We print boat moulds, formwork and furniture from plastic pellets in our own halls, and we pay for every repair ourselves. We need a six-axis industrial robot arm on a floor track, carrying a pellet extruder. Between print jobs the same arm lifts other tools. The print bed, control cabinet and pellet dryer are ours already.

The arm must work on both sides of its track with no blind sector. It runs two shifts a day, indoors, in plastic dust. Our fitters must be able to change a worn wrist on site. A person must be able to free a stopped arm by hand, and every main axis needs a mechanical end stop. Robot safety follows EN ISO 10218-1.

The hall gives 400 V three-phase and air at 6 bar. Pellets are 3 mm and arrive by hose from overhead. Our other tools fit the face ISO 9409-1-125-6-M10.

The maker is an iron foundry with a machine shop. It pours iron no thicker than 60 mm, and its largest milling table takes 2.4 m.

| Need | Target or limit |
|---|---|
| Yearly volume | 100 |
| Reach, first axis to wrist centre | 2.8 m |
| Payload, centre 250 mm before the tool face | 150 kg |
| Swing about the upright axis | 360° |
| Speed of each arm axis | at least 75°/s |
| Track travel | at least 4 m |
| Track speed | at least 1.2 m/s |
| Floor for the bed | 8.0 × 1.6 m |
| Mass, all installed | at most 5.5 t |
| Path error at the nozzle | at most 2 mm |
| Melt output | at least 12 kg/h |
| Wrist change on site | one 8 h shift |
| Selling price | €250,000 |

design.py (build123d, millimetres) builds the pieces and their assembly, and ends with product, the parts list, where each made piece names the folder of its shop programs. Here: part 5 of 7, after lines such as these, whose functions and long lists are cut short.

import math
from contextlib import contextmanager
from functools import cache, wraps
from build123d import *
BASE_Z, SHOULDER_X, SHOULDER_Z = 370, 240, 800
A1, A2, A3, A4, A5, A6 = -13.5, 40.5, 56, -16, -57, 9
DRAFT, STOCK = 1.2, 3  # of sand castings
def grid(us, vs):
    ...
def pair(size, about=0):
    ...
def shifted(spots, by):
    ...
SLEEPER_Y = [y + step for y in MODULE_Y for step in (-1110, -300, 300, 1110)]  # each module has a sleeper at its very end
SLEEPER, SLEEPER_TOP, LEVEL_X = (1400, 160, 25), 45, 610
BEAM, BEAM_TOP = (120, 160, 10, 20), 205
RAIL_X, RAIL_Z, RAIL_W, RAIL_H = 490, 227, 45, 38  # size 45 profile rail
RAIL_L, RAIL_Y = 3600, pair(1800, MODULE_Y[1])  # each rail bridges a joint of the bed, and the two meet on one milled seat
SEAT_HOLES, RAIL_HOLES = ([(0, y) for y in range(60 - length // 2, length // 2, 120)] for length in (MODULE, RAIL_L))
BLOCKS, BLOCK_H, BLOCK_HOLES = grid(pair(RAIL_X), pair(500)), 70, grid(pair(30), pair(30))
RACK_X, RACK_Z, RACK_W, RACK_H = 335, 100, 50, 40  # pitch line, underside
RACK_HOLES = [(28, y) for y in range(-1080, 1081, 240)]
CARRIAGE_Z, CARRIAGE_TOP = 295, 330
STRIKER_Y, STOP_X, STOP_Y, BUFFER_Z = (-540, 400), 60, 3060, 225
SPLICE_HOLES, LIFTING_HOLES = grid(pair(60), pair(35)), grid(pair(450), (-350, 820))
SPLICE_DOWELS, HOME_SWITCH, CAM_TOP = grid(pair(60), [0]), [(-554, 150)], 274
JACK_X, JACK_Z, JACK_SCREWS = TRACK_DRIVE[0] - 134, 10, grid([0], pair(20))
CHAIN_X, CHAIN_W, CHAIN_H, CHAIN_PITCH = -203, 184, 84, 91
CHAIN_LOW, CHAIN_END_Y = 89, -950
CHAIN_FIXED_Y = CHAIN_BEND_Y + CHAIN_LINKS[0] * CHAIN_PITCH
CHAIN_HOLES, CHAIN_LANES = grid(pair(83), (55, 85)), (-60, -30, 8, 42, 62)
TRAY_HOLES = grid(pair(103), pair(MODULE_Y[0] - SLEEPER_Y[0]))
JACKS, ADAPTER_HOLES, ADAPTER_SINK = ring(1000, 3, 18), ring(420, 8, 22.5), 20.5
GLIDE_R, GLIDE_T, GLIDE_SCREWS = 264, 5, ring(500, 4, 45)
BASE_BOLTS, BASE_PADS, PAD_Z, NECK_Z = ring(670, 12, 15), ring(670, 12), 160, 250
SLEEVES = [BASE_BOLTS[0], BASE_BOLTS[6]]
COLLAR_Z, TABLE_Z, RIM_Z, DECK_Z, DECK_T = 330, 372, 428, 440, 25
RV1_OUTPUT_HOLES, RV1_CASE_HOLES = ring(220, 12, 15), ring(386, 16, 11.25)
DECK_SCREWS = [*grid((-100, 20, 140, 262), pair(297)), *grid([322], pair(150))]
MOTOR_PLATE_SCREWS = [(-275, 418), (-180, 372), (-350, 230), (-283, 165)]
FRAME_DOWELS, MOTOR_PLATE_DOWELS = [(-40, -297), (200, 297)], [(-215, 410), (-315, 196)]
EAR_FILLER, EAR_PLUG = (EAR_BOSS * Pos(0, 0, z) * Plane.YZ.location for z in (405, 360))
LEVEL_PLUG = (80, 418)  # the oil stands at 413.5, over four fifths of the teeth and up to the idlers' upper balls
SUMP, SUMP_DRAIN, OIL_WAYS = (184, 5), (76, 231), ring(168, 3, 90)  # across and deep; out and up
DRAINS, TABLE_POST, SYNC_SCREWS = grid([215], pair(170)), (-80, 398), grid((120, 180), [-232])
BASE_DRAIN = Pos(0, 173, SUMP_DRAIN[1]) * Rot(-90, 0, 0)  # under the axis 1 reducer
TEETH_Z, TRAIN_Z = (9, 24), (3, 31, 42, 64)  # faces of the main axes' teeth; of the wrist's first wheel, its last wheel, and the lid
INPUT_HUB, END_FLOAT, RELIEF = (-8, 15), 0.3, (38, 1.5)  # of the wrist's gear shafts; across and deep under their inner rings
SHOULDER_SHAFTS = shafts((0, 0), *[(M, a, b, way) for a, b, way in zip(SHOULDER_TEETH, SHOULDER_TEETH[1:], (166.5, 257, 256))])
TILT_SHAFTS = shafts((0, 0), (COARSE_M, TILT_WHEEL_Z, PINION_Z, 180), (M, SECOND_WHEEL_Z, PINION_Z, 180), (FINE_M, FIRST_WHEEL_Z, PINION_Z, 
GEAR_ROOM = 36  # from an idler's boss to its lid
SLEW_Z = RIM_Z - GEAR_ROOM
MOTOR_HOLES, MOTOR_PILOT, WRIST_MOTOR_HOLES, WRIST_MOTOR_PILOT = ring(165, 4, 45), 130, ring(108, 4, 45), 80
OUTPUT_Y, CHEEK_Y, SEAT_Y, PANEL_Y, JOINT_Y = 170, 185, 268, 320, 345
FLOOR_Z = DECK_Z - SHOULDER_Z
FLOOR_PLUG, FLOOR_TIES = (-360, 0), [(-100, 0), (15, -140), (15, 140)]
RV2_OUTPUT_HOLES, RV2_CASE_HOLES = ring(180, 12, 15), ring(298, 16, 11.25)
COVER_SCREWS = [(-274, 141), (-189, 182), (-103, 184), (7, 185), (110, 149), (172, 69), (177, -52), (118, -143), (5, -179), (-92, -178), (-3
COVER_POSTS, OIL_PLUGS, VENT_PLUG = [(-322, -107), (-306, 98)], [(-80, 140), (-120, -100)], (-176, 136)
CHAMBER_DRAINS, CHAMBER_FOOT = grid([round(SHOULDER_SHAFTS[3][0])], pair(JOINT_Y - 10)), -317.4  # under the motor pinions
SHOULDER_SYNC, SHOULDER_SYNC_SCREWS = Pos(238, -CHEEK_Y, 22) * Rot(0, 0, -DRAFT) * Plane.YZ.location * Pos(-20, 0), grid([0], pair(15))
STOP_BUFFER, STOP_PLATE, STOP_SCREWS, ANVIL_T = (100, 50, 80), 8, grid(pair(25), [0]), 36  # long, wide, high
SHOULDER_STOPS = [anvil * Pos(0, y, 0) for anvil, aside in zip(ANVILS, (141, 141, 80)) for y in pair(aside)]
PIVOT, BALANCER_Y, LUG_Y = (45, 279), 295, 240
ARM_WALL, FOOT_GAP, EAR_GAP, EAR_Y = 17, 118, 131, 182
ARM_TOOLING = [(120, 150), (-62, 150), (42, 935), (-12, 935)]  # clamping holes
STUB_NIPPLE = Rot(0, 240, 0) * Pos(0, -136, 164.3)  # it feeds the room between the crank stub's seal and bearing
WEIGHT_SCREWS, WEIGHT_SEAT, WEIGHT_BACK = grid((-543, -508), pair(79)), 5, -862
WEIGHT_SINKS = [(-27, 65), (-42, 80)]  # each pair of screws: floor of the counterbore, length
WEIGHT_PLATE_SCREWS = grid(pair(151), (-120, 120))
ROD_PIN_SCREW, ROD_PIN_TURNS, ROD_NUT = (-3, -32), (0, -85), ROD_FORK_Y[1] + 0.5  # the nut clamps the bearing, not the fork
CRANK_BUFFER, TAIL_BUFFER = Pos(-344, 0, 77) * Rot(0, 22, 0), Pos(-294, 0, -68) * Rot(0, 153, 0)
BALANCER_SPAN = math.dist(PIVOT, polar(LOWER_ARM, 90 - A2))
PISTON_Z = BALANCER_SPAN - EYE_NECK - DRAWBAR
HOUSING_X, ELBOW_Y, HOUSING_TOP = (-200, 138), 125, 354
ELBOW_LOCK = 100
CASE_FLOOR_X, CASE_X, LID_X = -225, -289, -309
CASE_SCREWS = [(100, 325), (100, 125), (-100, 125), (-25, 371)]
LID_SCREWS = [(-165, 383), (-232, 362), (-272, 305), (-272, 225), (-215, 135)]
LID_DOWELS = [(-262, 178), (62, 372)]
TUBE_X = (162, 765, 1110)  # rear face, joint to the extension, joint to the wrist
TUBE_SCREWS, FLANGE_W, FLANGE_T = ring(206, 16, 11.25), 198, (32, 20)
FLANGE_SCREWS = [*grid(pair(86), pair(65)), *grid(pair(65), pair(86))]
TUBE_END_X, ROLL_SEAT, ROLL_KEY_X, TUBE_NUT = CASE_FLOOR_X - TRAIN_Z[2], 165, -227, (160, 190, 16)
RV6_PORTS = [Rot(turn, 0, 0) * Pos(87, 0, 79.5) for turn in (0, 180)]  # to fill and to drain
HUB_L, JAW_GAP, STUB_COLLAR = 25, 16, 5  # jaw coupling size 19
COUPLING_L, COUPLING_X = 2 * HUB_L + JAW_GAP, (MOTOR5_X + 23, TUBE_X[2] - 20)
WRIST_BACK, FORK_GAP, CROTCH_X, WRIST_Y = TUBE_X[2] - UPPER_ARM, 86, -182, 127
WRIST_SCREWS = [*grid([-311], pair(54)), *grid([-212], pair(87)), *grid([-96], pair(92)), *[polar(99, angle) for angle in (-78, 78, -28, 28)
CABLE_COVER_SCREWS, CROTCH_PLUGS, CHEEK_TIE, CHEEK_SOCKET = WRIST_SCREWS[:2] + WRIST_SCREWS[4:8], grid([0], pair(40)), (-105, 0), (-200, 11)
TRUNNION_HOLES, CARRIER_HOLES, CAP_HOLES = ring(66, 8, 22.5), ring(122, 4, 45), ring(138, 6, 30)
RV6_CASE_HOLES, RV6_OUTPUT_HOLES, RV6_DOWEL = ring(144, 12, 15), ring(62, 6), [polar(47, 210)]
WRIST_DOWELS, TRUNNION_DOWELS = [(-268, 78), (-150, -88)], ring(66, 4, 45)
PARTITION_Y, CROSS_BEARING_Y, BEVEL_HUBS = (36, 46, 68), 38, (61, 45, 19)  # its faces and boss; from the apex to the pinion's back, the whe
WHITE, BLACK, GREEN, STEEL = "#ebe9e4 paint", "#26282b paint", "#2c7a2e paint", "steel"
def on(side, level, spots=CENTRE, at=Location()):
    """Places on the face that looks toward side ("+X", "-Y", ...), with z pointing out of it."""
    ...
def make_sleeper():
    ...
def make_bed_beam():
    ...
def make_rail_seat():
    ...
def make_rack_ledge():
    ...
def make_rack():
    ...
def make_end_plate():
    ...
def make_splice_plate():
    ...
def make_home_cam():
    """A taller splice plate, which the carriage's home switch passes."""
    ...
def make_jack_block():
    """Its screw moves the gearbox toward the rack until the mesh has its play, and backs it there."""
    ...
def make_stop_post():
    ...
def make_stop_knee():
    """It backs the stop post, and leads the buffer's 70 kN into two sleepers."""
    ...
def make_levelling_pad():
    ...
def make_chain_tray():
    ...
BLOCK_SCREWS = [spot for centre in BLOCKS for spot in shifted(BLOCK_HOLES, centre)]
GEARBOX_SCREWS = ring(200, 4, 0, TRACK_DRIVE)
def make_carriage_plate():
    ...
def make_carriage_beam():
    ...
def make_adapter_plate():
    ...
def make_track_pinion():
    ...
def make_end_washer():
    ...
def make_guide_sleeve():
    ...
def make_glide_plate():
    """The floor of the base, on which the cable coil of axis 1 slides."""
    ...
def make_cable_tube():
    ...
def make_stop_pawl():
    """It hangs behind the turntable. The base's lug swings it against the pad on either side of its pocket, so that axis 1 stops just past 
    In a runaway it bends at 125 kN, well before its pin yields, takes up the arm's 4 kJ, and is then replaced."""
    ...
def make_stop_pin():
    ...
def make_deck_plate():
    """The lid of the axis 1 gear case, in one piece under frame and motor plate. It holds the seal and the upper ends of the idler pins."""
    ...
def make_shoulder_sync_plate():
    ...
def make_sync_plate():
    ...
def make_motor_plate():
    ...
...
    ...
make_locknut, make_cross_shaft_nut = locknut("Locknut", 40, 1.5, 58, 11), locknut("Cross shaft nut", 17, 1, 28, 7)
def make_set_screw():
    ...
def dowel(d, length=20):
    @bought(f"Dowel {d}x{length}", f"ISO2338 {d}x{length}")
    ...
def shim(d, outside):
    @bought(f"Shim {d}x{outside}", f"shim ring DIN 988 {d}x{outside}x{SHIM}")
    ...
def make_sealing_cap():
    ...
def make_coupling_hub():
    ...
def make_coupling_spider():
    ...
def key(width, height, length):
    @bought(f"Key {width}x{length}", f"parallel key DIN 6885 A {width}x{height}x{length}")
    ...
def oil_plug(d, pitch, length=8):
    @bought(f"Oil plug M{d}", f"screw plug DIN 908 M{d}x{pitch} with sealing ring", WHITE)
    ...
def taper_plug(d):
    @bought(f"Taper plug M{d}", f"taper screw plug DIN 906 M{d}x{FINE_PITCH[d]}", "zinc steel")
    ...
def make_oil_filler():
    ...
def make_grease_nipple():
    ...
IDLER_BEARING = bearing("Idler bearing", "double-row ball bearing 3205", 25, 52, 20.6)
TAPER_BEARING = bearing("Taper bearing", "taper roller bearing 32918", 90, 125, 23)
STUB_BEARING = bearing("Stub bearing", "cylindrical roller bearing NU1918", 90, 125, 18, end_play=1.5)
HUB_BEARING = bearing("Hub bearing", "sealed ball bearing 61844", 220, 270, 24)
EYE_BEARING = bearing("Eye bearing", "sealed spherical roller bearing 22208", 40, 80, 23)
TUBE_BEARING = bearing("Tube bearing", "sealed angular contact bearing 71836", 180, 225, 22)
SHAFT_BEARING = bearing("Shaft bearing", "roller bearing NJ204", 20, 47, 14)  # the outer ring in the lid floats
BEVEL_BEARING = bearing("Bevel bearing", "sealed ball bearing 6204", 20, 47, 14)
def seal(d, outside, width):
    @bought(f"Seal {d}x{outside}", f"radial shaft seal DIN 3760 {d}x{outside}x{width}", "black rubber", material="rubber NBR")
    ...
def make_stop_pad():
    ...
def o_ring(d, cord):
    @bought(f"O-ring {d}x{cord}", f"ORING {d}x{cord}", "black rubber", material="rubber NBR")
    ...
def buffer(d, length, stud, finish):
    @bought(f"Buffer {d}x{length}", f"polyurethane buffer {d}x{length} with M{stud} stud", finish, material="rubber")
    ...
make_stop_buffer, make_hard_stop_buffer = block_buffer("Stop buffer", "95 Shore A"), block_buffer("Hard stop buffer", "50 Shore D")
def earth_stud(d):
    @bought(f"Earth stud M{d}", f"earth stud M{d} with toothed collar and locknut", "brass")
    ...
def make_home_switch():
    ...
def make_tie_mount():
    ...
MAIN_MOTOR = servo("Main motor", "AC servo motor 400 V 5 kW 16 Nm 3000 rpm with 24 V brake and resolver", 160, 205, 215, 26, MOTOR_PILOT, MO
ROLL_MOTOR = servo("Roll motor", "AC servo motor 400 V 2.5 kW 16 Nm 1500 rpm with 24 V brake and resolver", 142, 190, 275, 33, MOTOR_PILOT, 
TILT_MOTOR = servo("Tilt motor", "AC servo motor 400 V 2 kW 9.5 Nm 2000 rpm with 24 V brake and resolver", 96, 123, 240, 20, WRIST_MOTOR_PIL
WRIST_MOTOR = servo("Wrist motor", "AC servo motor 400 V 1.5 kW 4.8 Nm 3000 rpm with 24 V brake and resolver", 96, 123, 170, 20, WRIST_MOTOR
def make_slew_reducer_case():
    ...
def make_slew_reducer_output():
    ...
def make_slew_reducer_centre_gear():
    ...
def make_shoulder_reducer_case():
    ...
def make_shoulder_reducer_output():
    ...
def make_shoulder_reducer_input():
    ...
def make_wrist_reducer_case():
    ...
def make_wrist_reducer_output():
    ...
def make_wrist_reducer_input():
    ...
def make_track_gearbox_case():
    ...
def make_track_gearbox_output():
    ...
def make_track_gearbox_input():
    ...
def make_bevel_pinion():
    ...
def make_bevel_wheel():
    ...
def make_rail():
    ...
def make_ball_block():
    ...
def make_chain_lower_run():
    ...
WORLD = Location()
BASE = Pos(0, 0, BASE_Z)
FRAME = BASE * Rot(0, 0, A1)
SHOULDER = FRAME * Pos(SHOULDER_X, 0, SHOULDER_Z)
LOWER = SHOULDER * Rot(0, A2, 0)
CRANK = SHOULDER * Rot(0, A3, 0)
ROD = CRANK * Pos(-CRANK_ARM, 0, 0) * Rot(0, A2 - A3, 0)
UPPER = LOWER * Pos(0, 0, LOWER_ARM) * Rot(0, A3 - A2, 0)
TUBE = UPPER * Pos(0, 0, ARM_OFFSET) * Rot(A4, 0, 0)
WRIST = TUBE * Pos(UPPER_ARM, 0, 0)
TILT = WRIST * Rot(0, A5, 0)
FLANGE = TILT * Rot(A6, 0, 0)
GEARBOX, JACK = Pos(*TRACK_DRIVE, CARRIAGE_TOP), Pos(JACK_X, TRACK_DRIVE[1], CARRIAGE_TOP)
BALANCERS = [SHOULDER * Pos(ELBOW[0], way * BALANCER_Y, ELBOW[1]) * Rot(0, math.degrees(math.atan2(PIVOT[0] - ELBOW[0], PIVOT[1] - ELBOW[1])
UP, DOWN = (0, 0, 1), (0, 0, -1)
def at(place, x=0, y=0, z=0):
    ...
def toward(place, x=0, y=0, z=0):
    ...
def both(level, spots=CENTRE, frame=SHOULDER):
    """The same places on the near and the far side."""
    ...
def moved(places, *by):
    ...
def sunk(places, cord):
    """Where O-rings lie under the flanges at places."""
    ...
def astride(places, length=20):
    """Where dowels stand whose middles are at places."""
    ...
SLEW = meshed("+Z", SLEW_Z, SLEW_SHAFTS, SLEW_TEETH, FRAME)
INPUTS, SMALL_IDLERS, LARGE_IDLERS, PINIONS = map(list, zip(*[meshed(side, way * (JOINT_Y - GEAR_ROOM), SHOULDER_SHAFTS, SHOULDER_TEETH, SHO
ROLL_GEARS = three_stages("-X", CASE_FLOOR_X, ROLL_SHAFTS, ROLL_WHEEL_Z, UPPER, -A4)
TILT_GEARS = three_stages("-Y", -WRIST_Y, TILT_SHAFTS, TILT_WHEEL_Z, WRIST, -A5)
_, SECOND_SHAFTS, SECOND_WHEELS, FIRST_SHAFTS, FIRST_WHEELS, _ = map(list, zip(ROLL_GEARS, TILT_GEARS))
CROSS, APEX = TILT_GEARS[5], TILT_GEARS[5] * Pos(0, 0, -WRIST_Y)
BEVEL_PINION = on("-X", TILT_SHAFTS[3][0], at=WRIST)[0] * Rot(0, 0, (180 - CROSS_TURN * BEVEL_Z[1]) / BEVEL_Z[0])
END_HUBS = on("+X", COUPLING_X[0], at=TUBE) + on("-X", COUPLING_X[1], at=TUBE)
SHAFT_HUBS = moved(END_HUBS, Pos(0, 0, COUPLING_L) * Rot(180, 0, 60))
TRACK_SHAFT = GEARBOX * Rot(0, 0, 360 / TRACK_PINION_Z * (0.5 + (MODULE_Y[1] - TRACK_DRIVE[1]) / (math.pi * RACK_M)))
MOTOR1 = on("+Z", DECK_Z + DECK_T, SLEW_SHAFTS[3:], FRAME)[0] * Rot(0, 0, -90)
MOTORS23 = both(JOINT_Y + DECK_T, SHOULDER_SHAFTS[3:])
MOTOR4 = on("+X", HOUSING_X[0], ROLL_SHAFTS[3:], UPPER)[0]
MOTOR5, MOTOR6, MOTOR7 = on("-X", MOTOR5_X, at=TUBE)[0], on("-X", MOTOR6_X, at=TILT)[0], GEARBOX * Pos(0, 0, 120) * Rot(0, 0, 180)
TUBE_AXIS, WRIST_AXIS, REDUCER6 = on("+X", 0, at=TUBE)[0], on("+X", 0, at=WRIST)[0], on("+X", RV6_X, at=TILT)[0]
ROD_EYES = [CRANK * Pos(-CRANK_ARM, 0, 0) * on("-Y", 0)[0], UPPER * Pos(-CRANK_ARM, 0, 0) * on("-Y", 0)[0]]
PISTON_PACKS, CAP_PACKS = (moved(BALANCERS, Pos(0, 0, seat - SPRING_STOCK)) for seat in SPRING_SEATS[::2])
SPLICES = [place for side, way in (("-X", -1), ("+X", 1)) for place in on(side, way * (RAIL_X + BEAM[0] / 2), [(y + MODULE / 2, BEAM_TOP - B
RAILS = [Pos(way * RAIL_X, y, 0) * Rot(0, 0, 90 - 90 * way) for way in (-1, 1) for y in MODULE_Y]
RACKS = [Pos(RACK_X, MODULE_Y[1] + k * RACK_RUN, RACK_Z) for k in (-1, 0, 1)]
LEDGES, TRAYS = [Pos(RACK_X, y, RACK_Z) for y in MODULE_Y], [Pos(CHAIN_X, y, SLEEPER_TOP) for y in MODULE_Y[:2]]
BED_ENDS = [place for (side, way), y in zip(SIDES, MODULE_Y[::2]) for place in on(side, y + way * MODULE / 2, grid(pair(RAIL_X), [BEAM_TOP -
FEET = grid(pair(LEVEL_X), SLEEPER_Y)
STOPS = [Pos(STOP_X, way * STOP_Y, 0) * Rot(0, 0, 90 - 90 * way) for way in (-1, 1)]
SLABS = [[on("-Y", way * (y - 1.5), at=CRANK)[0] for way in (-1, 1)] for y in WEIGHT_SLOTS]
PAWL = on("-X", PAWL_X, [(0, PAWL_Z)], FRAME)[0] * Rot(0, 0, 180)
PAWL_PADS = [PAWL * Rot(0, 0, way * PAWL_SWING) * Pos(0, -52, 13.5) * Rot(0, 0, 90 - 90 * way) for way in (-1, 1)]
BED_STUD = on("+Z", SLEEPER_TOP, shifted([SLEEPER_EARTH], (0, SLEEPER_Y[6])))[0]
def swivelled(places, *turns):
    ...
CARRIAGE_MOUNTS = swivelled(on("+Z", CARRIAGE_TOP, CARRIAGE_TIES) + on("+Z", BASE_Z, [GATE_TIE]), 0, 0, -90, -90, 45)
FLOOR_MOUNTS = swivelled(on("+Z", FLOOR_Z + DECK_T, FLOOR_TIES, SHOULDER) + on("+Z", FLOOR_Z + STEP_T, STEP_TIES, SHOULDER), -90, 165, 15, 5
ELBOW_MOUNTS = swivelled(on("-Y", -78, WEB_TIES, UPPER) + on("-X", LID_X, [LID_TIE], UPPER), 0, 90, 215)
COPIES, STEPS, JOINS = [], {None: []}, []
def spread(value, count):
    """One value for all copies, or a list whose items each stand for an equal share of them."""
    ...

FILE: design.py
def fit(make, body, places, way=1, travel=150, aside=None, unit=False, singly=False, path=None, sideways=0, then=(), **joins):
    """Copies of a piece on a body. They come from their own +z (way 1), their -z (-1) or a direction; aside names the group they are built in,
    unit puts them in together with the line before, sideways brings each in from so far outside their ring first, and then lists the groups that go in next.
    Each join names the nearest copy of a piece, or so many of the nearest."""
    places = places if isinstance(places, list) else [places]
    middle, steps, before = Pos(make().bounding_box(optimal=False).center()), {}, COPIES[-len(places):]
    for k, (place, owner, group, side) in enumerate(zip(places, *(spread(value, len(places)) for value in (body, aside, way)))):
        source = side if isinstance(side, tuple) else tuple(toward(place, z=side))
        share = (group, source, k if singly or sideways else 0)
        if sideways:
            outward = sum((place.position - other.position for other in places), Vector()).normalized()
            path = [[v * travel for v in source], [round(v * sideways, 3) for v in outward]]
        if not unit and share not in steps:
            steps[share] = {"put": [], "path": path} if path else {"put": [], "from": list(source), "travel": travel}
            STEPS.setdefault(group, []).append(steps[share])
        copy = dict(name=f"{make.name}-{sum(c['make'] is make for c in COPIES) + 1}", make=make, body=owner, place=place, middle=(place * middle).position,
                    step=before[k]["step"] if unit else steps[share])
        copy["step"]["put"].append(copy["name"])
        COPIES.append(copy)
        JOINS.extend((copy, kind, *(other if isinstance(other, tuple) else (other, 1))) for kind, other in joins.items())
    for group in then:
        mount(*group)
    return [place * make() for place in places]


def mount(group, way, travel, aside=None, path=None):
    """Puts in a group that was built aside."""
    step = {"put": [f"@{group}"], "path": path} if path else {"put": [f"@{group}"], "from": list(way), "travel": travel}
    STEPS.setdefault(aside, []).extend([{"group": group, "steps": STEPS.pop(group)}, step])


def way_of(place, x=0, y=0, z=0):
    return tuple(toward(place, x, y, z))


def moves(place, *legs):
    return [[a - b for a, b in zip(at(place, *leg), at(place))] for leg in legs]


def named(name, body=None):
    return [c["name"] for c in COPIES if c["make"].name == name and body in (None, c["body"])]


def one(name, body=None):
    return named(name, body)[0]


def two(text):
    return [f"near {text}", f"far {text}"]


def shoulder(text):
    return [f"axis 2 {text}", f"axis 3 {text}"]


def trains(text):
    return [f"axis 4 {text}", f"axis 5 {text}"]


NEAR, FAR, FORWARD, REARWARD = way_of(FRAME, y=-1), way_of(FRAME, y=1), way_of(UPPER, x=1), way_of(UPPER, x=-1)
SLEW_IDLERS, TRAIN_HOMES, TRAIN_GROUPS = ["axis 1 large idler", "axis 1 small idler"], ["upper arm", "tube"], ["upper arm", "wrist"]
IDLERS = shoulder("small idler") + shoulder("large idler")

if __name__ == "__main__":
    assembly = Compound(children=[
        # bed
        *fit(make_levelling_pad, "bed", on("+Z", 0, FEET)),  # Levelling pad
        *fit(make_sleeper, "bed", [Pos(0, y, 0) for y in SLEEPER_Y], aside=["module 1", "module 2", "module 3"]),  # Sleeper
        *fit(make_bed_beam, "bed", moved(RAILS, Pos(0, 0, BEAM_TOP - BEAM[1] / 2)), aside=["module 1", "module 2", "module 3"] * 2, weld=("Sleeper", 4)),  # Bed beam
        *fit(make_rail_seat, "bed", moved(RAILS, Pos(0, 0, BEAM_TOP)), aside=["module 1", "module 2", "module 3"] * 2, weld="Bed beam"),  # Rail seat
        *fit(make_rack_ledge, "bed", LEDGES, travel=250, aside=["module 1", "module 2", "module 3"], weld="Bed beam"),  # Rack ledge
        *fit(make_stop_knee, "bed", moved(STOPS, *on("+X", 0)), UP, 300, ["module 1", "module 3"], weld=("Sleeper", 2)),  # Stop knee
        *fit(make_stop_post, "bed", STOPS, travel=300, aside=["module 1", "module 3"], weld="Stop knee"),  # Stop post
        *fit(make_end_plate, "bed", BED_ENDS, aside=["module 1", "module 3"], weld="Bed beam"),  # End plate
        *fit(nut(20), "bed", on("+Z", SLEEPER_TOP, FEET), aside=["module 1", "module 2", "module 3"] * 2),  # Nut M20
        *fit(bolt(70), "bed", on("+Z", 78, FEET), aside=["module 1", "module 2", "module 3"] * 2, then=[(f"module {k}", UP, 400) for k in (1, 2, 3)]),  # Bolt M20x70
        *fit(make_splice_plate, "bed", SPLICES[:1] + SPLICES[2:], UP, 250),  # Splice plate
        *fit(make_home_cam, "bed", SPLICES[1] * Rot(0, 0, 180), UP, 250),  # Home cam
        *fit(screw(10, 20), "bed", moved(SPLICES, *on("+Z", 8, SPLICE_HOLES))),  # Screw M10x20
        *fit(make_rail, "bed", on("+Z", RAIL_Z, grid(pair(RAIL_X), RAIL_Y)), singly=True),  # Rail
        *fit(screw(12, 40), "bed", moved(RAILS, *on("+Z", RAIL_Z + RAIL_H - 17, SEAT_HOLES))),  # Screw M12x40
        *fit(dowel(10), "bed", astride(moved(SPLICES, *on("+Z", 0, SPLICE_DOWELS))), press="Bed beam"),  # Dowel 10x20
        *fit(make_rack, "bed", RACKS, travel=250, singly=True),  # Rack
        *fit(screw(12, 45), "bed", moved(LEDGES, *on("+Z", RACK_H - 13, RACK_HOLES)), travel=250),  # Screw M12x45
        *fit(make_chain_tray, "bed", TRAYS, travel=300),  # Chain tray
        *fit(screw(6, 12), "bed", moved(TRAYS, *on("+Z", 2, TRAY_HOLES)), travel=300),  # Screw M6x12
        *fit(make_chain_lower_run, "bed", Pos(CHAIN_X, 0, 0), travel=300),  # Energy chain lower run
        *fit(screw(6, 60), "bed", on("+Z", CHAIN_LOW + 6, shifted(CHAIN_HOLES, (CHAIN_X, CHAIN_FIXED_Y))), travel=300),  # Screw M6x60
        *fit(buffer(125, 190, 12, "black rubber"), "bed", moved(STOPS, *on("-Y", 0, [(0, BUFFER_Z)]))),  # Buffer 125x190
        *fit(earth_stud(6), "bed", BED_STUD, travel=300),  # Earth stud M6
        # carriage and track drive
        *fit(make_ball_block, "carriage", on("+Z", RAIL_Z, BLOCKS), (0, 1, 0), 4200, singly=True),  # Ball block
        *fit(make_carriage_plate, "carriage", WORLD, aside="carriage"),  # Carriage plate
        *fit(make_carriage_beam, "carriage", [Pos(0, y, 0) for y in STRIKER_Y], -1, aside="carriage", weld="Carriage plate", then=[("carriage", UP, 300)]),  # Carriage beam
        *fit(screw(10, 35), "carriage", on("+Z", CARRIAGE_TOP - 11, BLOCK_SCREWS)),  # Screw M10x35
        *fit(make_track_gearbox_case, "carriage", GEARBOX, aside="track drive"),  # Track gearbox case
        *fit(make_track_gearbox_output, "track pinion", TRACK_SHAFT, unit=True),  # Track gearbox output
        *fit(make_track_gearbox_input, "track rotor", GEARBOX, unit=True),  # Track gearbox input
        *fit(make_track_pinion, "track pinion", TRACK_SHAFT * Pos(0, 0, -232), -1, aside="track drive"),  # Track pinion
        *fit(make_end_washer, "track pinion", on("-Z", -232, at=TRACK_SHAFT), aside="track drive"),  # End washer
        *fit(screw(10, 25), "track pinion", on("-Z", -240, at=TRACK_SHAFT), aside="track drive", then=[("track drive", UP, 400)]),  # Screw M10x25
        *fit(screw(12, 35), "carriage", on("+Z", CARRIAGE_TOP + 15, GEARBOX_SCREWS)),  # Screw M12x35
        *fit(make_jack_block, "carriage", JACK),  # Jack block
        *fit(screw(10, 35), "carriage", on("+Z", 2 * JACK_Z, JACK_SCREWS, JACK)),  # Screw M10x35
        *fit(nut(10), "carriage", on("-X", -15, [(0, JACK_Z)], JACK)),  # Nut M10
        *fit(screw(10, 50), "carriage", on("-X", -30, [(0, JACK_Z)], JACK)),  # Screw M10x50
        *fit(make_home_switch, "carriage", on("+Z", CARRIAGE_TOP, HOME_SWITCH)),  # Home switch
        *fit(MAIN_MOTOR[0], "carriage", MOTOR7),  # Main motor stator
        *fit(MAIN_MOTOR[1], "track rotor", GEARBOX * Pos(0, 0, 120), unit=True),  # Main motor rotor
        *fit(screw(10, 35), "carriage", on("+Z", 16, MOTOR_HOLES, MOTOR7), travel=260),  # Screw M10x35
        *fit(make_adapter_plate, "carriage", WORLD),  # Adapter plate
        *fit(screw(20, 50), "carriage", on("+Z", BASE_Z - ADAPTER_SINK, ADAPTER_HOLES)),  # Screw M20x50
        *fit(make_tie_mount, "carriage", CARRIAGE_MOUNTS[4]),  # Tie mount
        *fit(make_glide_plate, "carriage", BASE),  # Glide plate
        *fit(screw(5, 16, "Sunk screw"), "carriage", on("+Z", GLIDE_T, GLIDE_SCREWS, BASE)),  # Sunk screw M5x16
        *fit(make_guide_sleeve, "carriage", on("+Z", BASE_Z, SLEEVES)),  # Guide sleeve
        # axis 1
        *fit(make_turntable, "frame", FRAME, aside="foot"),  # Turntable
        *fit(oil_plug(10, 1), "frame", on("-Z", TABLE_Z, DRAINS, FRAME), aside="foot"),  # Oil plug M10
        *fit(make_idler_pin, "frame", SLEW[1:3], aside="foot", press="Turntable"),  # Idler pin
        # each idler takes its bearing on the bench; a sleeve on the inner ring then presses both onto the pin
        *fit(make_large_idler, SLEW_IDLERS[0], SLEW[1], aside=SLEW_IDLERS[0], press="Idler bearing outer"),  # Large idler
        *fit(make_small_idler, SLEW_IDLERS[1], SLEW[2], aside=SLEW_IDLERS[1], press="Idler bearing outer"),  # Small idler
        *fit(IDLER_BEARING[0], "frame", moved(SLEW[1:3], Pos(0, 0, 6)), -1, aside=SLEW_IDLERS, press="Idler pin"),  # Idler bearing inner
        *fit(IDLER_BEARING[1], SLEW_IDLERS, moved(SLEW[1:3], Pos(0, 0, 6)), unit=True, then=[(group, UP, 150, "foot") for group in SLEW_IDLERS]),  # Idler bearing outer
        *fit(make_idler_spacer, "frame", SLEW[1:3], aside="foot"),  # Idler spacer
        *fit(dowel(10, 40), "frame", astride(on("+Z", RIM_Z + 6, FRAME_DOWELS + MOTOR_PLATE_DOWELS, FRAME), 40), aside="foot", press="Turntable"),  # Dowel 10x40
        *fit(make_deck_plate, "frame", FRAME, aside="deck"),  # Deck plate
        *fit(seal(110, 130, 12), "frame", on("-Z", DECK_Z, at=FRAME), aside="deck", press="Deck plate", then=[("deck", UP, 150, "foot")]),  # Seal 110x130
        *fit(make_frame, "frame", SHOULDER, aside="foot"),  # Frame
        *fit(screw(16, 90), "frame", on("-Z", TABLE_Z, DECK_SCREWS, FRAME), aside="foot"),  # Screw M16x90
        *fit(oil_plug(10, 1), "frame", on("+Z", FLOOR_Z + DECK_T, [FLOOR_PLUG], SHOULDER), aside="foot"),  # Oil plug M10
        *fit(taper_plug(10), "frame", on("-Z", CHAMBER_FOOT, CHAMBER_DRAINS, SHOULDER), aside="foot"),  # Taper plug M10
        *fit(make_tie_mount, "frame", FLOOR_MOUNTS, travel=700, aside="foot"),  # Tie mount
        *fit(make_stop_buffer, "frame", moved([SHOULDER], *SHOULDER_STOPS[:4]), travel=60, aside="foot"),  # Stop buffer
        *fit(make_hard_stop_buffer, "frame", moved([SHOULDER], *SHOULDER_STOPS[4:]), travel=60, aside="foot"),  # Hard stop buffer
        *fit(screw(8, 20), "frame", moved(moved([SHOULDER], *SHOULDER_STOPS), *on("+Z", STOP_PLATE, STOP_SCREWS)), travel=100, aside="foot"),  # Screw M8x20
        *fit(make_motor_plate, "frame", FRAME, aside="foot"),  # Motor plate
        *fit(screw(10, 55, "White screw"), "frame", on("+Z", DECK_Z + DECK_T, MOTOR_PLATE_SCREWS, FRAME), aside="foot"),  # White screw M10x55
        *fit(oil_plug(20, 1.5, 14), "frame", FRAME * EAR_PLUG, aside="foot"),  # Oil plug M20
        *fit(make_oil_filler, "frame", FRAME * EAR_FILLER, aside="foot"),  # Oil filler
        *fit(taper_plug(10), "frame", on("+Y", 319, [LEVEL_PLUG], FRAME), aside="foot"),  # Taper plug M10
        *fit(o_ring(350, 3), "frame", sunk(on("-Z", COLLAR_Z, at=FRAME), 3), aside="foot"),  # O-ring 350x3
        *fit(make_slew_reducer_case, "frame", FRAME, -1, 250, "foot"),  # Slew reducer case
        *fit(make_slew_reducer_output, "carriage", BASE, unit=True),  # Slew reducer output
        *fit(make_slew_reducer_centre_gear, "axis 1 input", SLEW[0], unit=True),  # Slew reducer centre gear
        *fit(screw(12, 60, "White screw"), "frame", on("-Z", COLLAR_Z - 40, RV1_CASE_HOLES, FRAME), aside="foot"),  # White screw M12x60
        *fit(make_stop_pad, "frame", PAWL_PADS, way_of(PAWL, z=1), aside="foot", glue="Turntable"),  # Stop pad
        *fit(make_stop_pin, "frame", PAWL, aside="foot", press="Turntable"),  # Stop pin
        *fit(make_stop_pawl, "pawl", PAWL, aside="foot"),  # Stop pawl
        *fit(make_end_washer, "frame", PAWL * Pos(0, 0, 27), aside="foot"),  # End washer
        *fit(screw(10, 25), "frame", PAWL * Pos(0, 0, 35), aside="foot"),  # Screw M10x25
        *fit(make_shoulder_sync_plate, "frame", SHOULDER * SHOULDER_SYNC, aside="foot"),  # Shoulder sync plate
        *fit(screw(6, 12, "White screw"), "frame", on("+Z", 3, SHOULDER_SYNC_SCREWS, SHOULDER * SHOULDER_SYNC), aside="foot"),  # White screw M6x12
        *fit(make_sync_plate, "frame", on("-Z", TABLE_Z - STOCK, at=FRAME), aside="foot"),  # Sync plate
        *fit(screw(6, 12, "White screw"), "frame", on("-Z", TABLE_Z - STOCK - 3, SYNC_SCREWS, FRAME), aside="foot"),  # White screw M6x12
        *fit(make_base, "carriage", BASE, aside="base"),  # Base
        *fit(taper_plug(14), "carriage", BASE * BASE_DRAIN, aside="base"),  # Taper plug M14
        *fit(o_ring(SUMP[0] + 2, 2), "carriage", sunk(on("+Z", NECK_Z, at=BASE), 2), aside="base"),  # O-ring 186x2
        *fit(make_cable_tube, "carriage", BASE, aside="base", press="Base", then=[("base", DOWN, 350, "foot")]),  # Cable tube
        *fit(screw(16, 60), "carriage", on("-Z", 215, RV1_OUTPUT_HOLES, BASE), travel=320, aside="foot", then=[("foot", UP, 400)]),  # Screw M16x60
        *fit(screw(20, 75, "White screw"), "carriage", on("+Z", 40, BASE_BOLTS, BASE), travel=90, sideways=400),  # White screw M20x75
        *fit(nut(20), "carriage", on("+Z", BASE_Z, JACKS), travel=30, sideways=400),  # Nut M20
        *fit(bolt(110), "carriage", on("+Z", CARRIAGE_TOP + 110, JACKS), travel=90, sideways=400),  # Bolt M20x110
        *fit(o_ring(MOTOR_PILOT, 2), "frame", sunk([MOTOR1], 2)),  # O-ring 130x2
        *fit(MAIN_MOTOR[0], "frame", MOTOR1, aside="motor 1"),  # Main motor stator
        *fit(MAIN_MOTOR[1], "axis 1 rotor", SLEW[3] * Pos(0, 0, DECK_Z + DECK_T - SLEW_Z), unit=True),  # Main motor rotor
        *fit(make_slew_pinion, "axis 1 rotor", SLEW[3], -1, aside="motor 1", press="Main motor rotor", then=[("motor 1", UP, 150)]),  # Slew pinion
        *fit(screw(10, 30, "White screw"), "frame", on("+Z", 16, MOTOR_HOLES, MOTOR1), travel=260),  # White screw M10x30
        # axes 2 and 3
        *fit(o_ring(270, 3), "frame", sunk(both(SEAT_Y), 3)),  # O-ring 270x3
        *fit(make_shoulder_reducer_case, "frame", both(OUTPUT_Y)[0], travel=260),  # Shoulder reducer case
        *fit(make_shoulder_reducer_output, "lower arm", both(OUTPUT_Y, frame=LOWER)[0], unit=True),  # Shoulder reducer output
        *fit(make_shoulder_reducer_input, "axis 2 input", INPUTS[0], unit=True),  # Shoulder reducer input
        *fit(make_lower_arm, "lower arm", LOWER, aside="lower arm"),  # Lower arm
        *fit(seal(90, 110, 12), "lower arm", both(EAR_Y - 47, frame=UPPER), aside="lower arm", press="Lower arm"),  # Seal 90x110
        *fit(seal(90, 110, 12), "lower arm", both(FOOT_GAP)[0], aside="lower arm", press="Lower arm"),  # Seal 90x110
        *fit(make_grease_nipple, "lower arm", LOWER * STUB_NIPPLE, aside="lower arm"),  # Grease nipple
        *fit(make_crank, "crank", CRANK, way_of(CRANK, x=-1), 400, "lower arm"),  # Crank
        *fit(STUB_BEARING[1], "lower arm", both(OUTPUT_Y - 28)[0], aside="lower arm", press="Lower arm"),  # Stub bearing outer
        *fit(STUB_BEARING[0], "crank", both(OUTPUT_Y - 28)[0], unit=True, press="Crank stub"),  # Stub bearing inner
        *fit(make_crank_stub, "crank", both(0)[0], aside="lower arm", press="Crank"),  # Crank stub
        *fit(HUB_BEARING[1], "lower arm", both(OUTPUT_Y - 30)[1], aside="lower arm"),  # Hub bearing outer
        *fit(HUB_BEARING[0], "crank", both(OUTPUT_Y - 30)[1], unit=True),  # Hub bearing inner
        *fit(make_drive_hub, "crank", both(0, frame=CRANK)[1], aside="lower arm", press="Hub bearing inner", then=[("lower arm", UP, 0, None, moves(FRAME, (0, 7, 0), (0, 0, 600)))]),  # Drive hub
        *fit(make_shoulder_reducer_case, "frame", both(OUTPUT_Y)[1], travel=260),  # Shoulder reducer case
        *fit(make_shoulder_reducer_output, "crank", both(OUTPUT_Y, frame=CRANK)[1], unit=True),  # Shoulder reducer output
        *fit(make_shoulder_reducer_input, "axis 3 input", INPUTS[1], unit=True),  # Shoulder reducer input
        *fit(screw(12, 45), "frame", both(SEAT_Y + 24, RV2_CASE_HOLES)),  # Screw M12x45
        *fit(screw(16, 140), "lower arm", on("-Y", -OUTPUT_Y - 110, RV2_OUTPUT_HOLES, LOWER), travel=260),  # Screw M16x140
        *fit(screw(16, 200), "crank", on("+Y", OUTPUT_Y + 110, RV2_OUTPUT_HOLES, CRANK), travel=320),  # Screw M16x200
        *fit(make_input_wheel, shoulder("input"), INPUTS),  # Input wheel
        *fit(make_end_washer, shoulder("input"), moved(INPUTS, Pos(0, 0, INPUT_HUB[1]))),  # End washer
        *fit(screw(10, 25), shoulder("input"), moved(INPUTS, Pos(0, 0, INPUT_HUB[1] + 8))),  # Screw M10x25
        *fit(make_idler_pin, "frame", SMALL_IDLERS + LARGE_IDLERS, press="Frame"),  # Idler pin
        *fit(make_small_idler, IDLERS[:2], SMALL_IDLERS, aside=IDLERS[:2], press="Idler bearing outer"),  # Small idler
        *fit(make_large_idler, IDLERS[2:], LARGE_IDLERS, aside=IDLERS[2:], press="Idler bearing outer"),  # Large idler
        *fit(IDLER_BEARING[0], "frame", moved(SMALL_IDLERS + LARGE_IDLERS, Pos(0, 0, 6)), -1, aside=IDLERS, press="Idler pin"),  # Idler bearing inner
        *fit(IDLER_BEARING[1], IDLERS, moved(SMALL_IDLERS + LARGE_IDLERS, Pos(0, 0, 6)), unit=True, then=[(group, way, 150) for group, way in zip(IDLERS, [NEAR, FAR] * 2)]),  # Idler bearing outer
        *fit(make_idler_spacer, "frame", SMALL_IDLERS + LARGE_IDLERS),  # Idler spacer
        *fit(make_near_gear_cover, "frame", SHOULDER, NEAR),  # Near gear cover
        *fit(make_far_gear_cover, "frame", SHOULDER, FAR),  # Far gear cover
        *fit(screw(10, 30, "White screw"), "frame", both(JOINT_Y + 12, COVER_SCREWS) + both(JOINT_Y + 12, COVER_POSTS)[2:]),  # White screw M10x30
        *fit(oil_plug(20, 1.5, 14), "frame", both(JOINT_Y + 36, OIL_PLUGS)),  # Oil plug M20
        *fit(oil_plug(10, 1), "frame", both(JOINT_Y + 40, [VENT_PLUG])),  # Oil plug M10
        *fit(o_ring(MOTOR_PILOT, 2), "frame", sunk(MOTORS23, 2)),  # O-ring 130x2
        *fit(MAIN_MOTOR[0], "frame", MOTORS23, aside=shoulder("motor")),  # Main motor stator
        *fit(MAIN_MOTOR[1], shoulder("rotor"), moved(PINIONS, Pos(0, 0, GEAR_ROOM + DECK_T)), unit=True),  # Main motor rotor
        *fit(make_shoulder_pinion, shoulder("rotor"), PINIONS, -1, aside=shoulder("motor"), press="Main motor rotor", then=[("axis 2 motor", NEAR, 150), ("axis 3 motor", FAR, 150)]),  # Shoulder pinion
        *fit(screw(10, 30, "White screw"), "frame", both(JOINT_Y + DECK_T + 16, shifted(MOTOR_HOLES[:2], SHOULDER_SHAFTS[3])), travel=280),  # White screw M10x30
        *fit(screw(10, 60, "White screw"), "frame", both(JOINT_Y + DECK_T + 16, shifted(MOTOR_HOLES[2:], SHOULDER_SHAFTS[3])), travel=280),  # White screw M10x60
        # wrist
        *fit(make_tilt_housing, "tilt", TILT, aside="axis 6"),  # Tilt housing
        *fit(taper_plug(10), "tilt", moved([TILT], *RV6_PORTS), aside="axis 6"),  # Taper plug M10
        *fit(WRIST_MOTOR[0], "tilt", MOTOR6, travel=280, aside="axis 6"),  # Wrist motor stator
        *fit(WRIST_MOTOR[1], "axis 6 rotor", MOTOR6, unit=True),  # Wrist motor rotor
        *fit(screw(6, 25), "tilt", on("+Z", 9.6, WRIST_MOTOR_HOLES, MOTOR6), travel=240, aside="axis 6"),  # Screw M6x25
        *fit(make_wrist_reducer_case, "tilt", REDUCER6, aside="axis 6"),  # Wrist reducer case
        *fit(make_wrist_reducer_output, "flange", REDUCER6 * Rot(0, 0, A6), unit=True),  # Wrist reducer output
        *fit(make_wrist_reducer_input, "axis 6 rotor", REDUCER6, unit=True),  # Wrist reducer input
        *fit(screw(8, 35), "tilt", on("+Z", 20, RV6_CASE_HOLES, REDUCER6), aside="axis 6"),  # Screw M8x35
        *fit(dowel(10), "flange", astride(on("+X", 166, RV6_DOWEL, FLANGE)), aside="axis 6", press="Wrist reducer output"),  # Dowel 10x20
        *fit(make_tool_flange, "flange", on("+X", 0, at=FLANGE), aside="axis 6"),  # Tool flange
        *fit(screw(10, 30), "flange", on("+X", 181, RV6_OUTPUT_HOLES, FLANGE), aside="axis 6"),  # Screw M10x30
        *fit(make_wrist_housing, "tube", WRIST, aside="wrist"),  # Wrist housing
        *fit(oil_plug(10, 1), "tube", on("+X", CROTCH_X, CROTCH_PLUGS, WRIST), travel=340, aside="wrist", then=[("axis 6", FORWARD, 400, "wrist")]),  # Oil plug M10
        *fit(seal(90, 110, 12), "tube", both(FORK_GAP + 2, frame=WRIST), aside="wrist", press="Wrist housing"),  # Seal 90x110
        *fit(SHAFT_BEARING[1], "tube", TILT_GEARS[1] * Pos(0, 0, -14), aside="wrist", press="Wrist housing"),  # Shaft bearing outer
        *fit(SHAFT_BEARING[0], "axis 5 second shaft", TILT_GEARS[1] * Pos(0, 0, -14), unit=True),  # Shaft bearing inner
        *fit(SHAFT_BEARING[1], "tube", TILT_GEARS[3] * Pos(0, 0, -14), aside="wrist", press="Wrist housing"),  # Shaft bearing outer
        *fit(SHAFT_BEARING[0], "axis 5 first shaft", TILT_GEARS[3] * Pos(0, 0, -14), unit=True),  # Shaft bearing inner
        *fit(dowel(8), "tilt", astride(on("-Y", -82, TRUNNION_DOWELS, TILT)), aside="wrist", press="Tilt housing"),  # Dowel 8x20
        # wheel and trunnion take their cones on the bench; the cups, which are pressed into the cheeks beforehand, go in with them here
        *fit(make_tilt_wheel, "tilt", both(0, frame=TILT)[0], aside="near trunnion", press="Taper bearing inner"),  # Tilt wheel
        *fit(make_tilt_trunnion, "tilt", both(0, frame=TILT)[1], aside="far trunnion", press="Taper bearing inner"),  # Tilt trunnion
        *fit(shim(90, 110), "tilt", on("+Y", 123, at=TILT), -1, aside="far trunnion"),  # Shim 90x110
        *fit(TAPER_BEARING[0], "tilt", both(WRIST_Y - 27, frame=WRIST), -1, aside=two("trunnion")),  # Taper bearing inner
        *fit(TAPER_BEARING[1], "tube", both(WRIST_Y - 27, frame=WRIST), unit=True, press="Wrist housing",
             then=[(group, way_of(WRIST, y=way), 150, "wrist") for group, way in zip(two("trunnion"), (-1, 1))]),  # Taper bearing outer
        *fit(screw(10, 110), "tilt", on("-Y", -WRIST_Y - TRAIN_Z[2], TRUNNION_HOLES, TILT), aside="wrist"),  # Screw M10x110
        *fit(screw(10, 65), "tilt", on("+Y", 130, TRUNNION_HOLES, TILT), aside="wrist"),  # Screw M10x65
        *fit(make_bevel_wheel, "cross shaft", APEX, aside="wrist", path=moves(WRIST, (0, 24, 0), (-250, 0, 0))),  # Bevel wheel
        *fit(make_cross_shaft, "cross shaft", CROSS, aside="cross shaft"),  # Cross shaft
        *fit(BEVEL_BEARING[0], "cross shaft", CROSS * Pos(0, 0, -14), -1, 220, "cross shaft", press="Cross shaft"),  # Bevel bearing inner
        *fit(BEVEL_BEARING[1], "tube", CROSS * Pos(0, 0, -14), unit=True, press="Wrist housing"),  # Bevel bearing outer
        *fit(make_bevel_spacer, "cross shaft", APEX, -1, 220, "cross shaft"),  # Bevel spacer
        *fit(shim(20, 28), "cross shaft", APEX * Pos(0, 0, BEVEL_HUBS[1]), -1, aside="cross shaft"),  # Shim 20x28
        *fit(key(6, 6, 20), "cross shaft", CROSS * Pos(6.5, 0, CROSS_KEY_Z), way_of(CROSS, x=1), aside="cross shaft", then=[("cross shaft", way_of(WRIST, y=-1), 260, "wrist")]),  # Key 6x20
        *fit(make_bevel_sleeve, "cross shaft", APEX, -1, 200, "wrist"),  # Bevel sleeve
        *fit(BEVEL_BEARING[0], "cross shaft", on("+Y", CROSS_BEARING_Y, TILT_SHAFTS[3:], WRIST), aside="wrist"),  # Bevel bearing inner
        *fit(BEVEL_BEARING[1], "tube", on("+Y", CROSS_BEARING_Y, TILT_SHAFTS[3:], WRIST), unit=True),  # Bevel bearing outer
        *fit(make_cross_shaft_nut, "cross shaft", on("+Y", CROSS_NUT_Y, TILT_SHAFTS[3:], WRIST), aside="wrist"),  # Cross shaft nut
        *fit(make_sealing_cap, "tube", on("+Y", PARTITION_Y[2] - 7, TILT_SHAFTS[3:], WRIST), aside="wrist", press="Wrist housing"),  # Sealing cap
        *fit(make_bevel_carrier, "tube", WRIST_AXIS, aside="bevel drive"),  # Bevel carrier
        *fit(seal(20, 40, 7), "tube", on("+X", BEVEL_BACK - 24, at=WRIST), aside="bevel drive", press="Bevel carrier"),  # Seal 20x40
        *fit(BEVEL_BEARING[1], "tube", on("-X", WRIST_BACK + 9, at=WRIST) + on("+X", BEVEL_BACK - 14, at=WRIST), aside="bevel drive", press="Bevel carrier"),  # Bevel bearing outer
        *fit(BEVEL_BEARING[0], "axis 5 rotor", on("-X", WRIST_BACK + 9, at=WRIST) + on("+X", BEVEL_BACK - 14, at=WRIST), unit=True),  # Bevel bearing inner
        *fit(make_bevel_shaft, "axis 5 rotor", WRIST_AXIS, -1, 200, "bevel drive"),  # Bevel shaft
        *fit(shim(20, 28), "axis 5 rotor", on("+X", BEVEL_BACK, at=WRIST), aside="bevel drive"),  # Shim 20x28
        *fit(make_bevel_pinion, "axis 5 rotor", BEVEL_PINION, -1, aside="bevel drive", press="Bevel shaft"),  # Bevel pinion

        *fit(key(6, 6, 20), "axis 5 rotor", END_HUBS[1] * Pos(6.5, 0, HUB_L / 2), way_of(WRIST, y=1), aside="bevel drive"),  # Key 6x20
        *fit(make_coupling_hub, "axis 5 rotor", END_HUBS[1], aside="bevel drive", press="Bevel shaft", then=[("bevel drive", REARWARD, 200, "wrist")]),  # Coupling hub
        *fit(screw(6, 25, "Sunk screw"), "tube", on("-X", WRIST_BACK - 5, CARRIER_HOLES, WRIST), aside="wrist"),  # Sunk screw M6x25
        # upper arm
        *fit(make_tube_shaft, "tube", TUBE_AXIS, aside="arm tube"),  # Tube shaft
        *fit(make_arm_tube, "tube", TUBE, FORWARD, aside="arm tube"),  # Arm tube
        *fit(screw(8, 35, "Sunk screw"), "tube", on("-X", TUBE_X[0] - 20, TUBE_SCREWS, TUBE), travel=450, aside="arm tube"),  # Sunk screw M8x35
        *fit(make_motor_cup, "tube", MOTOR5, aside="arm tube", press="Tube shaft"),  # Motor cup
        *fit(key(16, 10, 40), "tube", TUBE_AXIS * Pos(ROLL_SEAT / 2 - 6, 0, ROLL_KEY_X), way_of(TUBE, y=1), aside="arm tube"),  # Key 16x40
        *fit(make_arm_housing, "upper arm", UPPER, aside="upper arm"),  # Arm housing
        *fit(TUBE_BEARING[1], "upper arm", on("-X", HOUSING_X[0] + 16, at=TUBE), travel=320, aside="upper arm", press="Arm housing"),  # Tube bearing outer
        *fit(TUBE_BEARING[0], "tube", on("-X", HOUSING_X[0] + 16, at=TUBE), unit=True),  # Tube bearing inner
        *fit(TUBE_BEARING[1], "upper arm", on("+X", HOUSING_X[1] - 22, at=TUBE), aside="upper arm", press="Arm housing"),  # Tube bearing outer
        *fit(TUBE_BEARING[0], "tube", on("+X", HOUSING_X[1] - 22, at=TUBE), unit=True, press="Tube shaft", then=[("arm tube", FORWARD, 520, "upper arm")]),  # Tube bearing inner
        *fit(make_roll_gear_case, "upper arm", UPPER, REARWARD, 320, "upper arm"),  # Roll gear case
        *fit(screw(16, 90), "upper arm", on("-X", CASE_X + 20, CASE_SCREWS, UPPER), travel=320, aside="upper arm"),  # Screw M16x90
        *fit(SHAFT_BEARING[1], "upper arm", ROLL_GEARS[1] * Pos(0, 0, -14), travel=280, aside="upper arm", press="Roll gear case"),  # Shaft bearing outer
        *fit(SHAFT_BEARING[0], "axis 4 second shaft", ROLL_GEARS[1] * Pos(0, 0, -14), unit=True),  # Shaft bearing inner
        *fit(SHAFT_BEARING[1], "upper arm", ROLL_GEARS[3] * Pos(0, 0, -14), travel=280, aside="upper arm", press="Roll gear case"),  # Shaft bearing outer
        *fit(SHAFT_BEARING[0], "axis 4 first shaft", ROLL_GEARS[3] * Pos(0, 0, -14), unit=True),  # Shaft bearing inner
        *fit(seal(190, 215, 16), "upper arm", ROLL_GEARS[0] * Pos(0, 0, -16), travel=280, aside="upper arm", press="Roll gear case"),  # Seal 190x215
        *fit(make_roll_wheel, "tube", ROLL_GEARS[0], travel=280, aside="upper arm", press="Tube shaft"),  # Roll wheel
        *fit(make_tube_nut, "tube", on("-X", TUBE_END_X + TUBE_NUT[2], at=TUBE), travel=280, aside="upper arm"),  # Tube nut
        *fit(make_pinion_shaft, trains("first shaft"), FIRST_SHAFTS, aside=trains("first shaft")),  # Pinion shaft
        *fit(make_first_wheel, trains("first shaft"), moved(FIRST_WHEELS, Pos(0, 0, TRAIN_Z[0])), -1, aside=trains("first shaft"), press="Pinion shaft",
             then=[(group, way_of(place, z=1), 280, home) for group, place, home in zip(trains("first shaft"), FIRST_SHAFTS, TRAIN_GROUPS)]),  # First wheel
        *fit(make_output_pinion, trains("second shaft"), SECOND_SHAFTS, aside=trains("second shaft")),  # Output pinion
        *fit(make_second_wheel, trains("second shaft"), moved(SECOND_WHEELS, Pos(0, 0, TRAIN_Z[2] + 1)), aside=trains("second shaft"), press="Output pinion",
             then=[(group, way_of(place, z=1), 280, home) for group, place, home in zip(trains("second shaft"), SECOND_SHAFTS, TRAIN_GROUPS)]),  # Second wheel
        *fit(SHAFT_BEARING[0], trains("first shaft"), moved(FIRST_SHAFTS, Pos(0, 0, TRAIN_Z[3])), travel=200, aside=TRAIN_GROUPS, press="Pinion shaft"),  # Shaft bearing inner
        *fit(SHAFT_BEARING[1], TRAIN_HOMES, moved(FIRST_SHAFTS, Pos(0, 0, TRAIN_Z[3])), unit=True),  # Shaft bearing outer
        *fit(SHAFT_BEARING[0], trains("second shaft"), moved(SECOND_SHAFTS, Pos(0, 0, TRAIN_Z[3])), travel=200, aside=TRAIN_GROUPS, press="Output pinion"),  # Shaft bearing inner
        *fit(SHAFT_BEARING[1], TRAIN_HOMES, moved(SECOND_SHAFTS, Pos(0, 0, TRAIN_Z[3])), unit=True),  # Shaft bearing outer
        *fit(dowel(8), "tube", astride(on("-Y", -WRIST_Y, WRIST_DOWELS, WRIST)), aside="wrist", press="Wrist housing"),  # Dowel 8x20
        *fit(make_wrist_cover, "tube", WRIST, way_of(WRIST, y=-1), aside="wrist"),  # Wrist cover
        *fit(screw(6, 50, "White screw"), "tube", on("-Y", -165, WRIST_SCREWS, WRIST), aside="wrist"),  # White screw M6x50
        *fit(oil_plug(10, 1), "tube", on("-Y", -209, [(-218, 44)], WRIST), aside="wrist"),  # Oil plug M10
        *fit(dowel(8), "upper arm", astride(on("-X", CASE_X, LID_DOWELS, UPPER)), travel=220, aside="upper arm", press="Roll gear case"),  # Dowel 8x20
        *fit(make_roll_gear_lid, "upper arm", UPPER, REARWARD, 220, "upper arm"),  # Roll gear lid
        *fit(screw(8, 35, "White screw"), "upper arm", on("-X", LID_X + 3, LID_SCREWS, UPPER), travel=220, aside="upper arm"),  # White screw M8x35
        *fit(oil_plug(10, 1), "upper arm", on("-X", LID_X + 3, [(-200, 224)], UPPER), travel=220, aside="upper arm"),  # Oil plug M10
        *fit(seal(150, 180, 15), "upper arm", on("+X", LID_X, at=TUBE), -1, 220, "upper arm", press="Roll gear lid"),  # Seal 150x180
        *fit(make_tie_mount, "upper arm", ELBOW_MOUNTS, aside="upper arm"),  # Tie mount
        *fit(o_ring(MOTOR_PILOT, 2), "upper arm", sunk([MOTOR4], 2), aside="upper arm"),  # O-ring 130x2
        *fit(ROLL_MOTOR[0], "upper arm", MOTOR4, aside="motor 4"),  # Roll motor stator
        *fit(ROLL_MOTOR[1], "axis 4 rotor", MOTOR4, unit=True),  # Roll motor rotor
        *fit(make_roll_pinion, "axis 4 rotor", ROLL_GEARS[5], aside="motor 4", press="Roll motor rotor", then=[("motor 4", FORWARD, 150, "upper arm")]),  # Roll pinion
        *fit(screw(10, 30, "White screw"), "upper arm", on("+Z", 16, MOTOR_HOLES, MOTOR4), travel=380, aside="upper arm"),  # White screw M10x30
        *fit(make_centring_ring, "tube", on("+X", TUBE_X[1], at=TUBE), aside="upper arm"),  # Centring ring
        *fit(make_arm_extension, "tube", TUBE, FORWARD, aside="upper arm"),  # Arm extension
        *fit(screw(10, 50, "White screw"), "tube", on("-X", TUBE_X[1] - FLANGE_T[0], FLANGE_SCREWS, TUBE), travel=60, sideways=400, aside="upper arm"),  # White screw M10x50
        *fit(make_guide_tube, "tube", TUBE_AXIS, travel=1320, aside="upper arm", glue="Arm extension", then=[("wrist", FORWARD, 150, "upper arm")]),  # Guide tube
        *fit(screw(10, 40, "White screw"), "tube", on("-X", TUBE_X[2] - FLANGE_T[1], FLANGE_SCREWS, TUBE), travel=60, sideways=400, aside="upper arm"),  # White screw M10x40
        *fit(make_drive_tube, "axis 5 rotor", TUBE_AXIS, aside="drive shaft"),  # Drive tube
        *fit(make_drive_stub, "axis 5 rotor", SHAFT_HUBS, aside="drive shaft", weld="Drive tube"),  # Drive stub
        *fit(key(6, 6, 20), "axis 5 rotor", moved(SHAFT_HUBS, Pos(6.5, 0, HUB_L / 2)), [way_of(place, x=1) for place in SHAFT_HUBS], aside="drive shaft"),  # Key 6x20
        *fit(make_coupling_hub, "axis 5 rotor", SHAFT_HUBS, aside="drive shaft", press="Drive stub"),  # Coupling hub
        *fit(make_coupling_spider, "axis 5 rotor", moved(SHAFT_HUBS, Pos(0, 0, COUPLING_L / 2)), aside="drive shaft", press=("Coupling hub", 2), then=[("drive shaft", REARWARD, 1650, "upper arm")]),  # Coupling spider
        *fit(TILT_MOTOR[0], "tube", MOTOR5, aside="motor 5"),  # Tilt motor stator
        *fit(TILT_MOTOR[1], "axis 5 rotor", MOTOR5, unit=True),  # Tilt motor rotor
        *fit(make_coupling_hub, "axis 5 rotor", END_HUBS[0], aside="motor 5", press="Tilt motor rotor", then=[("motor 5", REARWARD, 400, "upper arm")]),  # Coupling hub
        *fit(screw(6, 25), "tube", on("+Z", 9.6, WRIST_MOTOR_HOLES, MOTOR5), travel=360, aside="upper arm", then=[("upper arm", way_of(LOWER, z=1), 400)]),  # Screw M6x25
        # elbow, rod and counterweight
        *fit(make_elbow_shaft, "upper arm", both(0, frame=UPPER), travel=260, press="Arm housing"),  # Elbow shaft
        *fit(make_set_screw, "upper arm", on("+X", 64, grid(pair(ELBOW_LOCK), [0]), UPPER), travel=50),  # Set screw
        *fit(TAPER_BEARING[1], "lower arm", both(EAR_Y - 35, frame=UPPER), travel=200, press="Lower arm"),  # Taper bearing outer
        *fit(TAPER_BEARING[0], "upper arm", both(EAR_Y - 35, frame=UPPER), unit=True, press="Elbow shaft"),  # Taper bearing inner
        *fit(seal(100, 125, 12), "lower arm", moved(both(EAR_Y, frame=UPPER), Rot(180, 0, 0)), -1, 200, press="Lower arm"),  # Seal 100x125
        *fit(make_elbow_nut, "upper arm", both(0, frame=UPPER), travel=200),  # Elbow nut
        *fit(make_parallel_rod, "rod", ROD, aside="rod"),  # Parallel rod
        *fit(EYE_BEARING[1], "rod", moved(ROD_EYES, Pos(0, 0, -11.5)), aside="rod", press="Parallel rod"),  # Eye bearing outer
        *fit(EYE_BEARING[0], ["crank", "upper arm"], moved(ROD_EYES, Pos(0, 0, -11.5)), unit=True, then=[("rod", way_of(ROD, -1, 0, 1), 500)]),  # Eye bearing inner
        *fit(make_rod_pin, ["crank", "upper arm"], swivelled(ROD_EYES, *ROD_PIN_TURNS), travel=240),  # Rod pin
        *fit(screw(8, 20, "White screw"), ["crank", "upper arm"], moved(swivelled(ROD_EYES, *ROD_PIN_TURNS), Pos(*ROD_PIN_SCREW, 88))),  # White screw M8x20
        *fit(make_rod_sleeve, ["crank", "upper arm"], moved(ROD_EYES, Rot(180, 0, 0))),  # Rod sleeve
        *fit(make_locknut, ["crank", "upper arm"], moved(ROD_EYES, *on("-Z", -ROD_NUT))),  # Locknut
        *fit(buffer(36, 35, 10, WHITE), ["crank", "upper arm"], on("+Z", 3, grid([0], pair(78)), CRANK * CRANK_BUFFER) + on("+Z", 3, grid([0], pair(55)), UPPER * TAIL_BUFFER), travel=60),  # Buffer 36x35
        *fit(make_counterweight, "crank", CRANK, path=moves(CRANK, (0, 0, 6), (-500, 0, 0))),  # Counterweight
        *fit(screw(16, WEIGHT_SINKS[0][1], "White screw"), "crank", on("-Z", WEIGHT_SINKS[0][0], WEIGHT_SCREWS[:2], CRANK), travel=240),  # White screw M16x65
        *fit(screw(16, WEIGHT_SINKS[1][1], "White screw"), "crank", on("-Z", WEIGHT_SINKS[1][0], WEIGHT_SCREWS[2:], CRANK), travel=240),  # White screw M16x80
        *fit(make_neck_slab, "crank", SLABS[0], way_of(CRANK, x=-1), 300, singly=True, glue="Counterweight"),  # Neck slab
        *fit(make_root_slab, "crank", SLABS[1], way_of(CRANK, x=-1), 300, singly=True, glue="Counterweight"),  # Root slab
        *fit(make_wing_slab, "crank", SLABS[2], way_of(CRANK, x=-1), 300, singly=True, glue="Counterweight"),  # Wing slab
        *fit(make_tip_slab, "crank", SLABS[3], way_of(CRANK, x=-1), 300, singly=True, glue="Counterweight"),  # Tip slab
        *fit(make_counterweight_plate, "crank", on("+X", WEIGHT_BACK - 10, at=CRANK), -1),  # Counterweight plate
        *fit(screw(10, 30, "Sunk screw"), "crank", on("-X", WEIGHT_BACK - 10, WEIGHT_PLATE_SCREWS, CRANK)),  # Sunk screw M10x30
        *fit(make_conduit_bracket, "lower arm", on("-Y", -EAR_Y, at=LOWER)),  # Conduit bracket
        *fit(screw(10, 30, "Sunk screw"), "lower arm", on("-Y", -EAR_Y - 10, ARM_TOOLING[2:], LOWER)),  # Sunk screw M10x30
        # balancers: each is closed in a press, and its drawbar is pulled out to length for fitting; the order has plain moves for both
        *fit(make_balancer_pin, "frame", both(0, [PIVOT]), travel=260, press="Frame"),  # Balancer pin
        *fit(make_end_washer, "frame", both(CHEEK_Y - 8, [PIVOT]), -1, 60),  # End washer
        *fit(screw(10, 25), "frame", moved(both(CHEEK_Y - 8, [PIVOT]), Rot(180, 0, 0)), travel=60),  # Screw M10x25
        *fit(make_drawbar, two("drawbar"), moved(BALANCERS, Pos(0, 0, PISTON_Z)), aside=two("drawbar")),  # Drawbar
        *fit(make_balancer_eye, two("drawbar"), moved(BALANCERS, Pos(0, 0, BALANCER_SPAN) * Rot(-90, 0, 0)), way_of(BALANCERS[0], z=1), aside=two("drawbar"), weld="Drawbar"),  # Balancer eye
        *fit(make_balancer_head, two("balancer"), BALANCERS, aside=two("balancer head")),  # Balancer head
        *fit(make_balancer_eye, two("balancer"), moved(BALANCERS, Rot(90, 0, 0)), way_of(BALANCERS[0], z=-1), aside=two("balancer head"), weld="Balancer head"),  # Balancer eye
        *fit(make_balancer_tube, two("balancer"), BALANCERS, aside=two("balancer")),  # Balancer tube
        *fit(make_balancer_cap, two("balancer"), BALANCERS, aside=two("balancer"), weld="Balancer tube"),  # Balancer cap
        *fit(make_balancer_bush, two("balancer"), BALANCERS, -1, 700, two("balancer"), press="Balancer cap", then=[(f"{side} drawbar", way_of(BALANCERS[0], z=1), 600, f"{side} balancer") for side in ("near", "far")]),  # Balancer bush
        *fit(make_outer_spring, two("balancer"), CAP_PACKS, -1, 700, two("balancer")),  # Outer spring
        *fit(make_middle_spring, two("balancer"), CAP_PACKS, -1, 700, two("balancer")),  # Middle spring
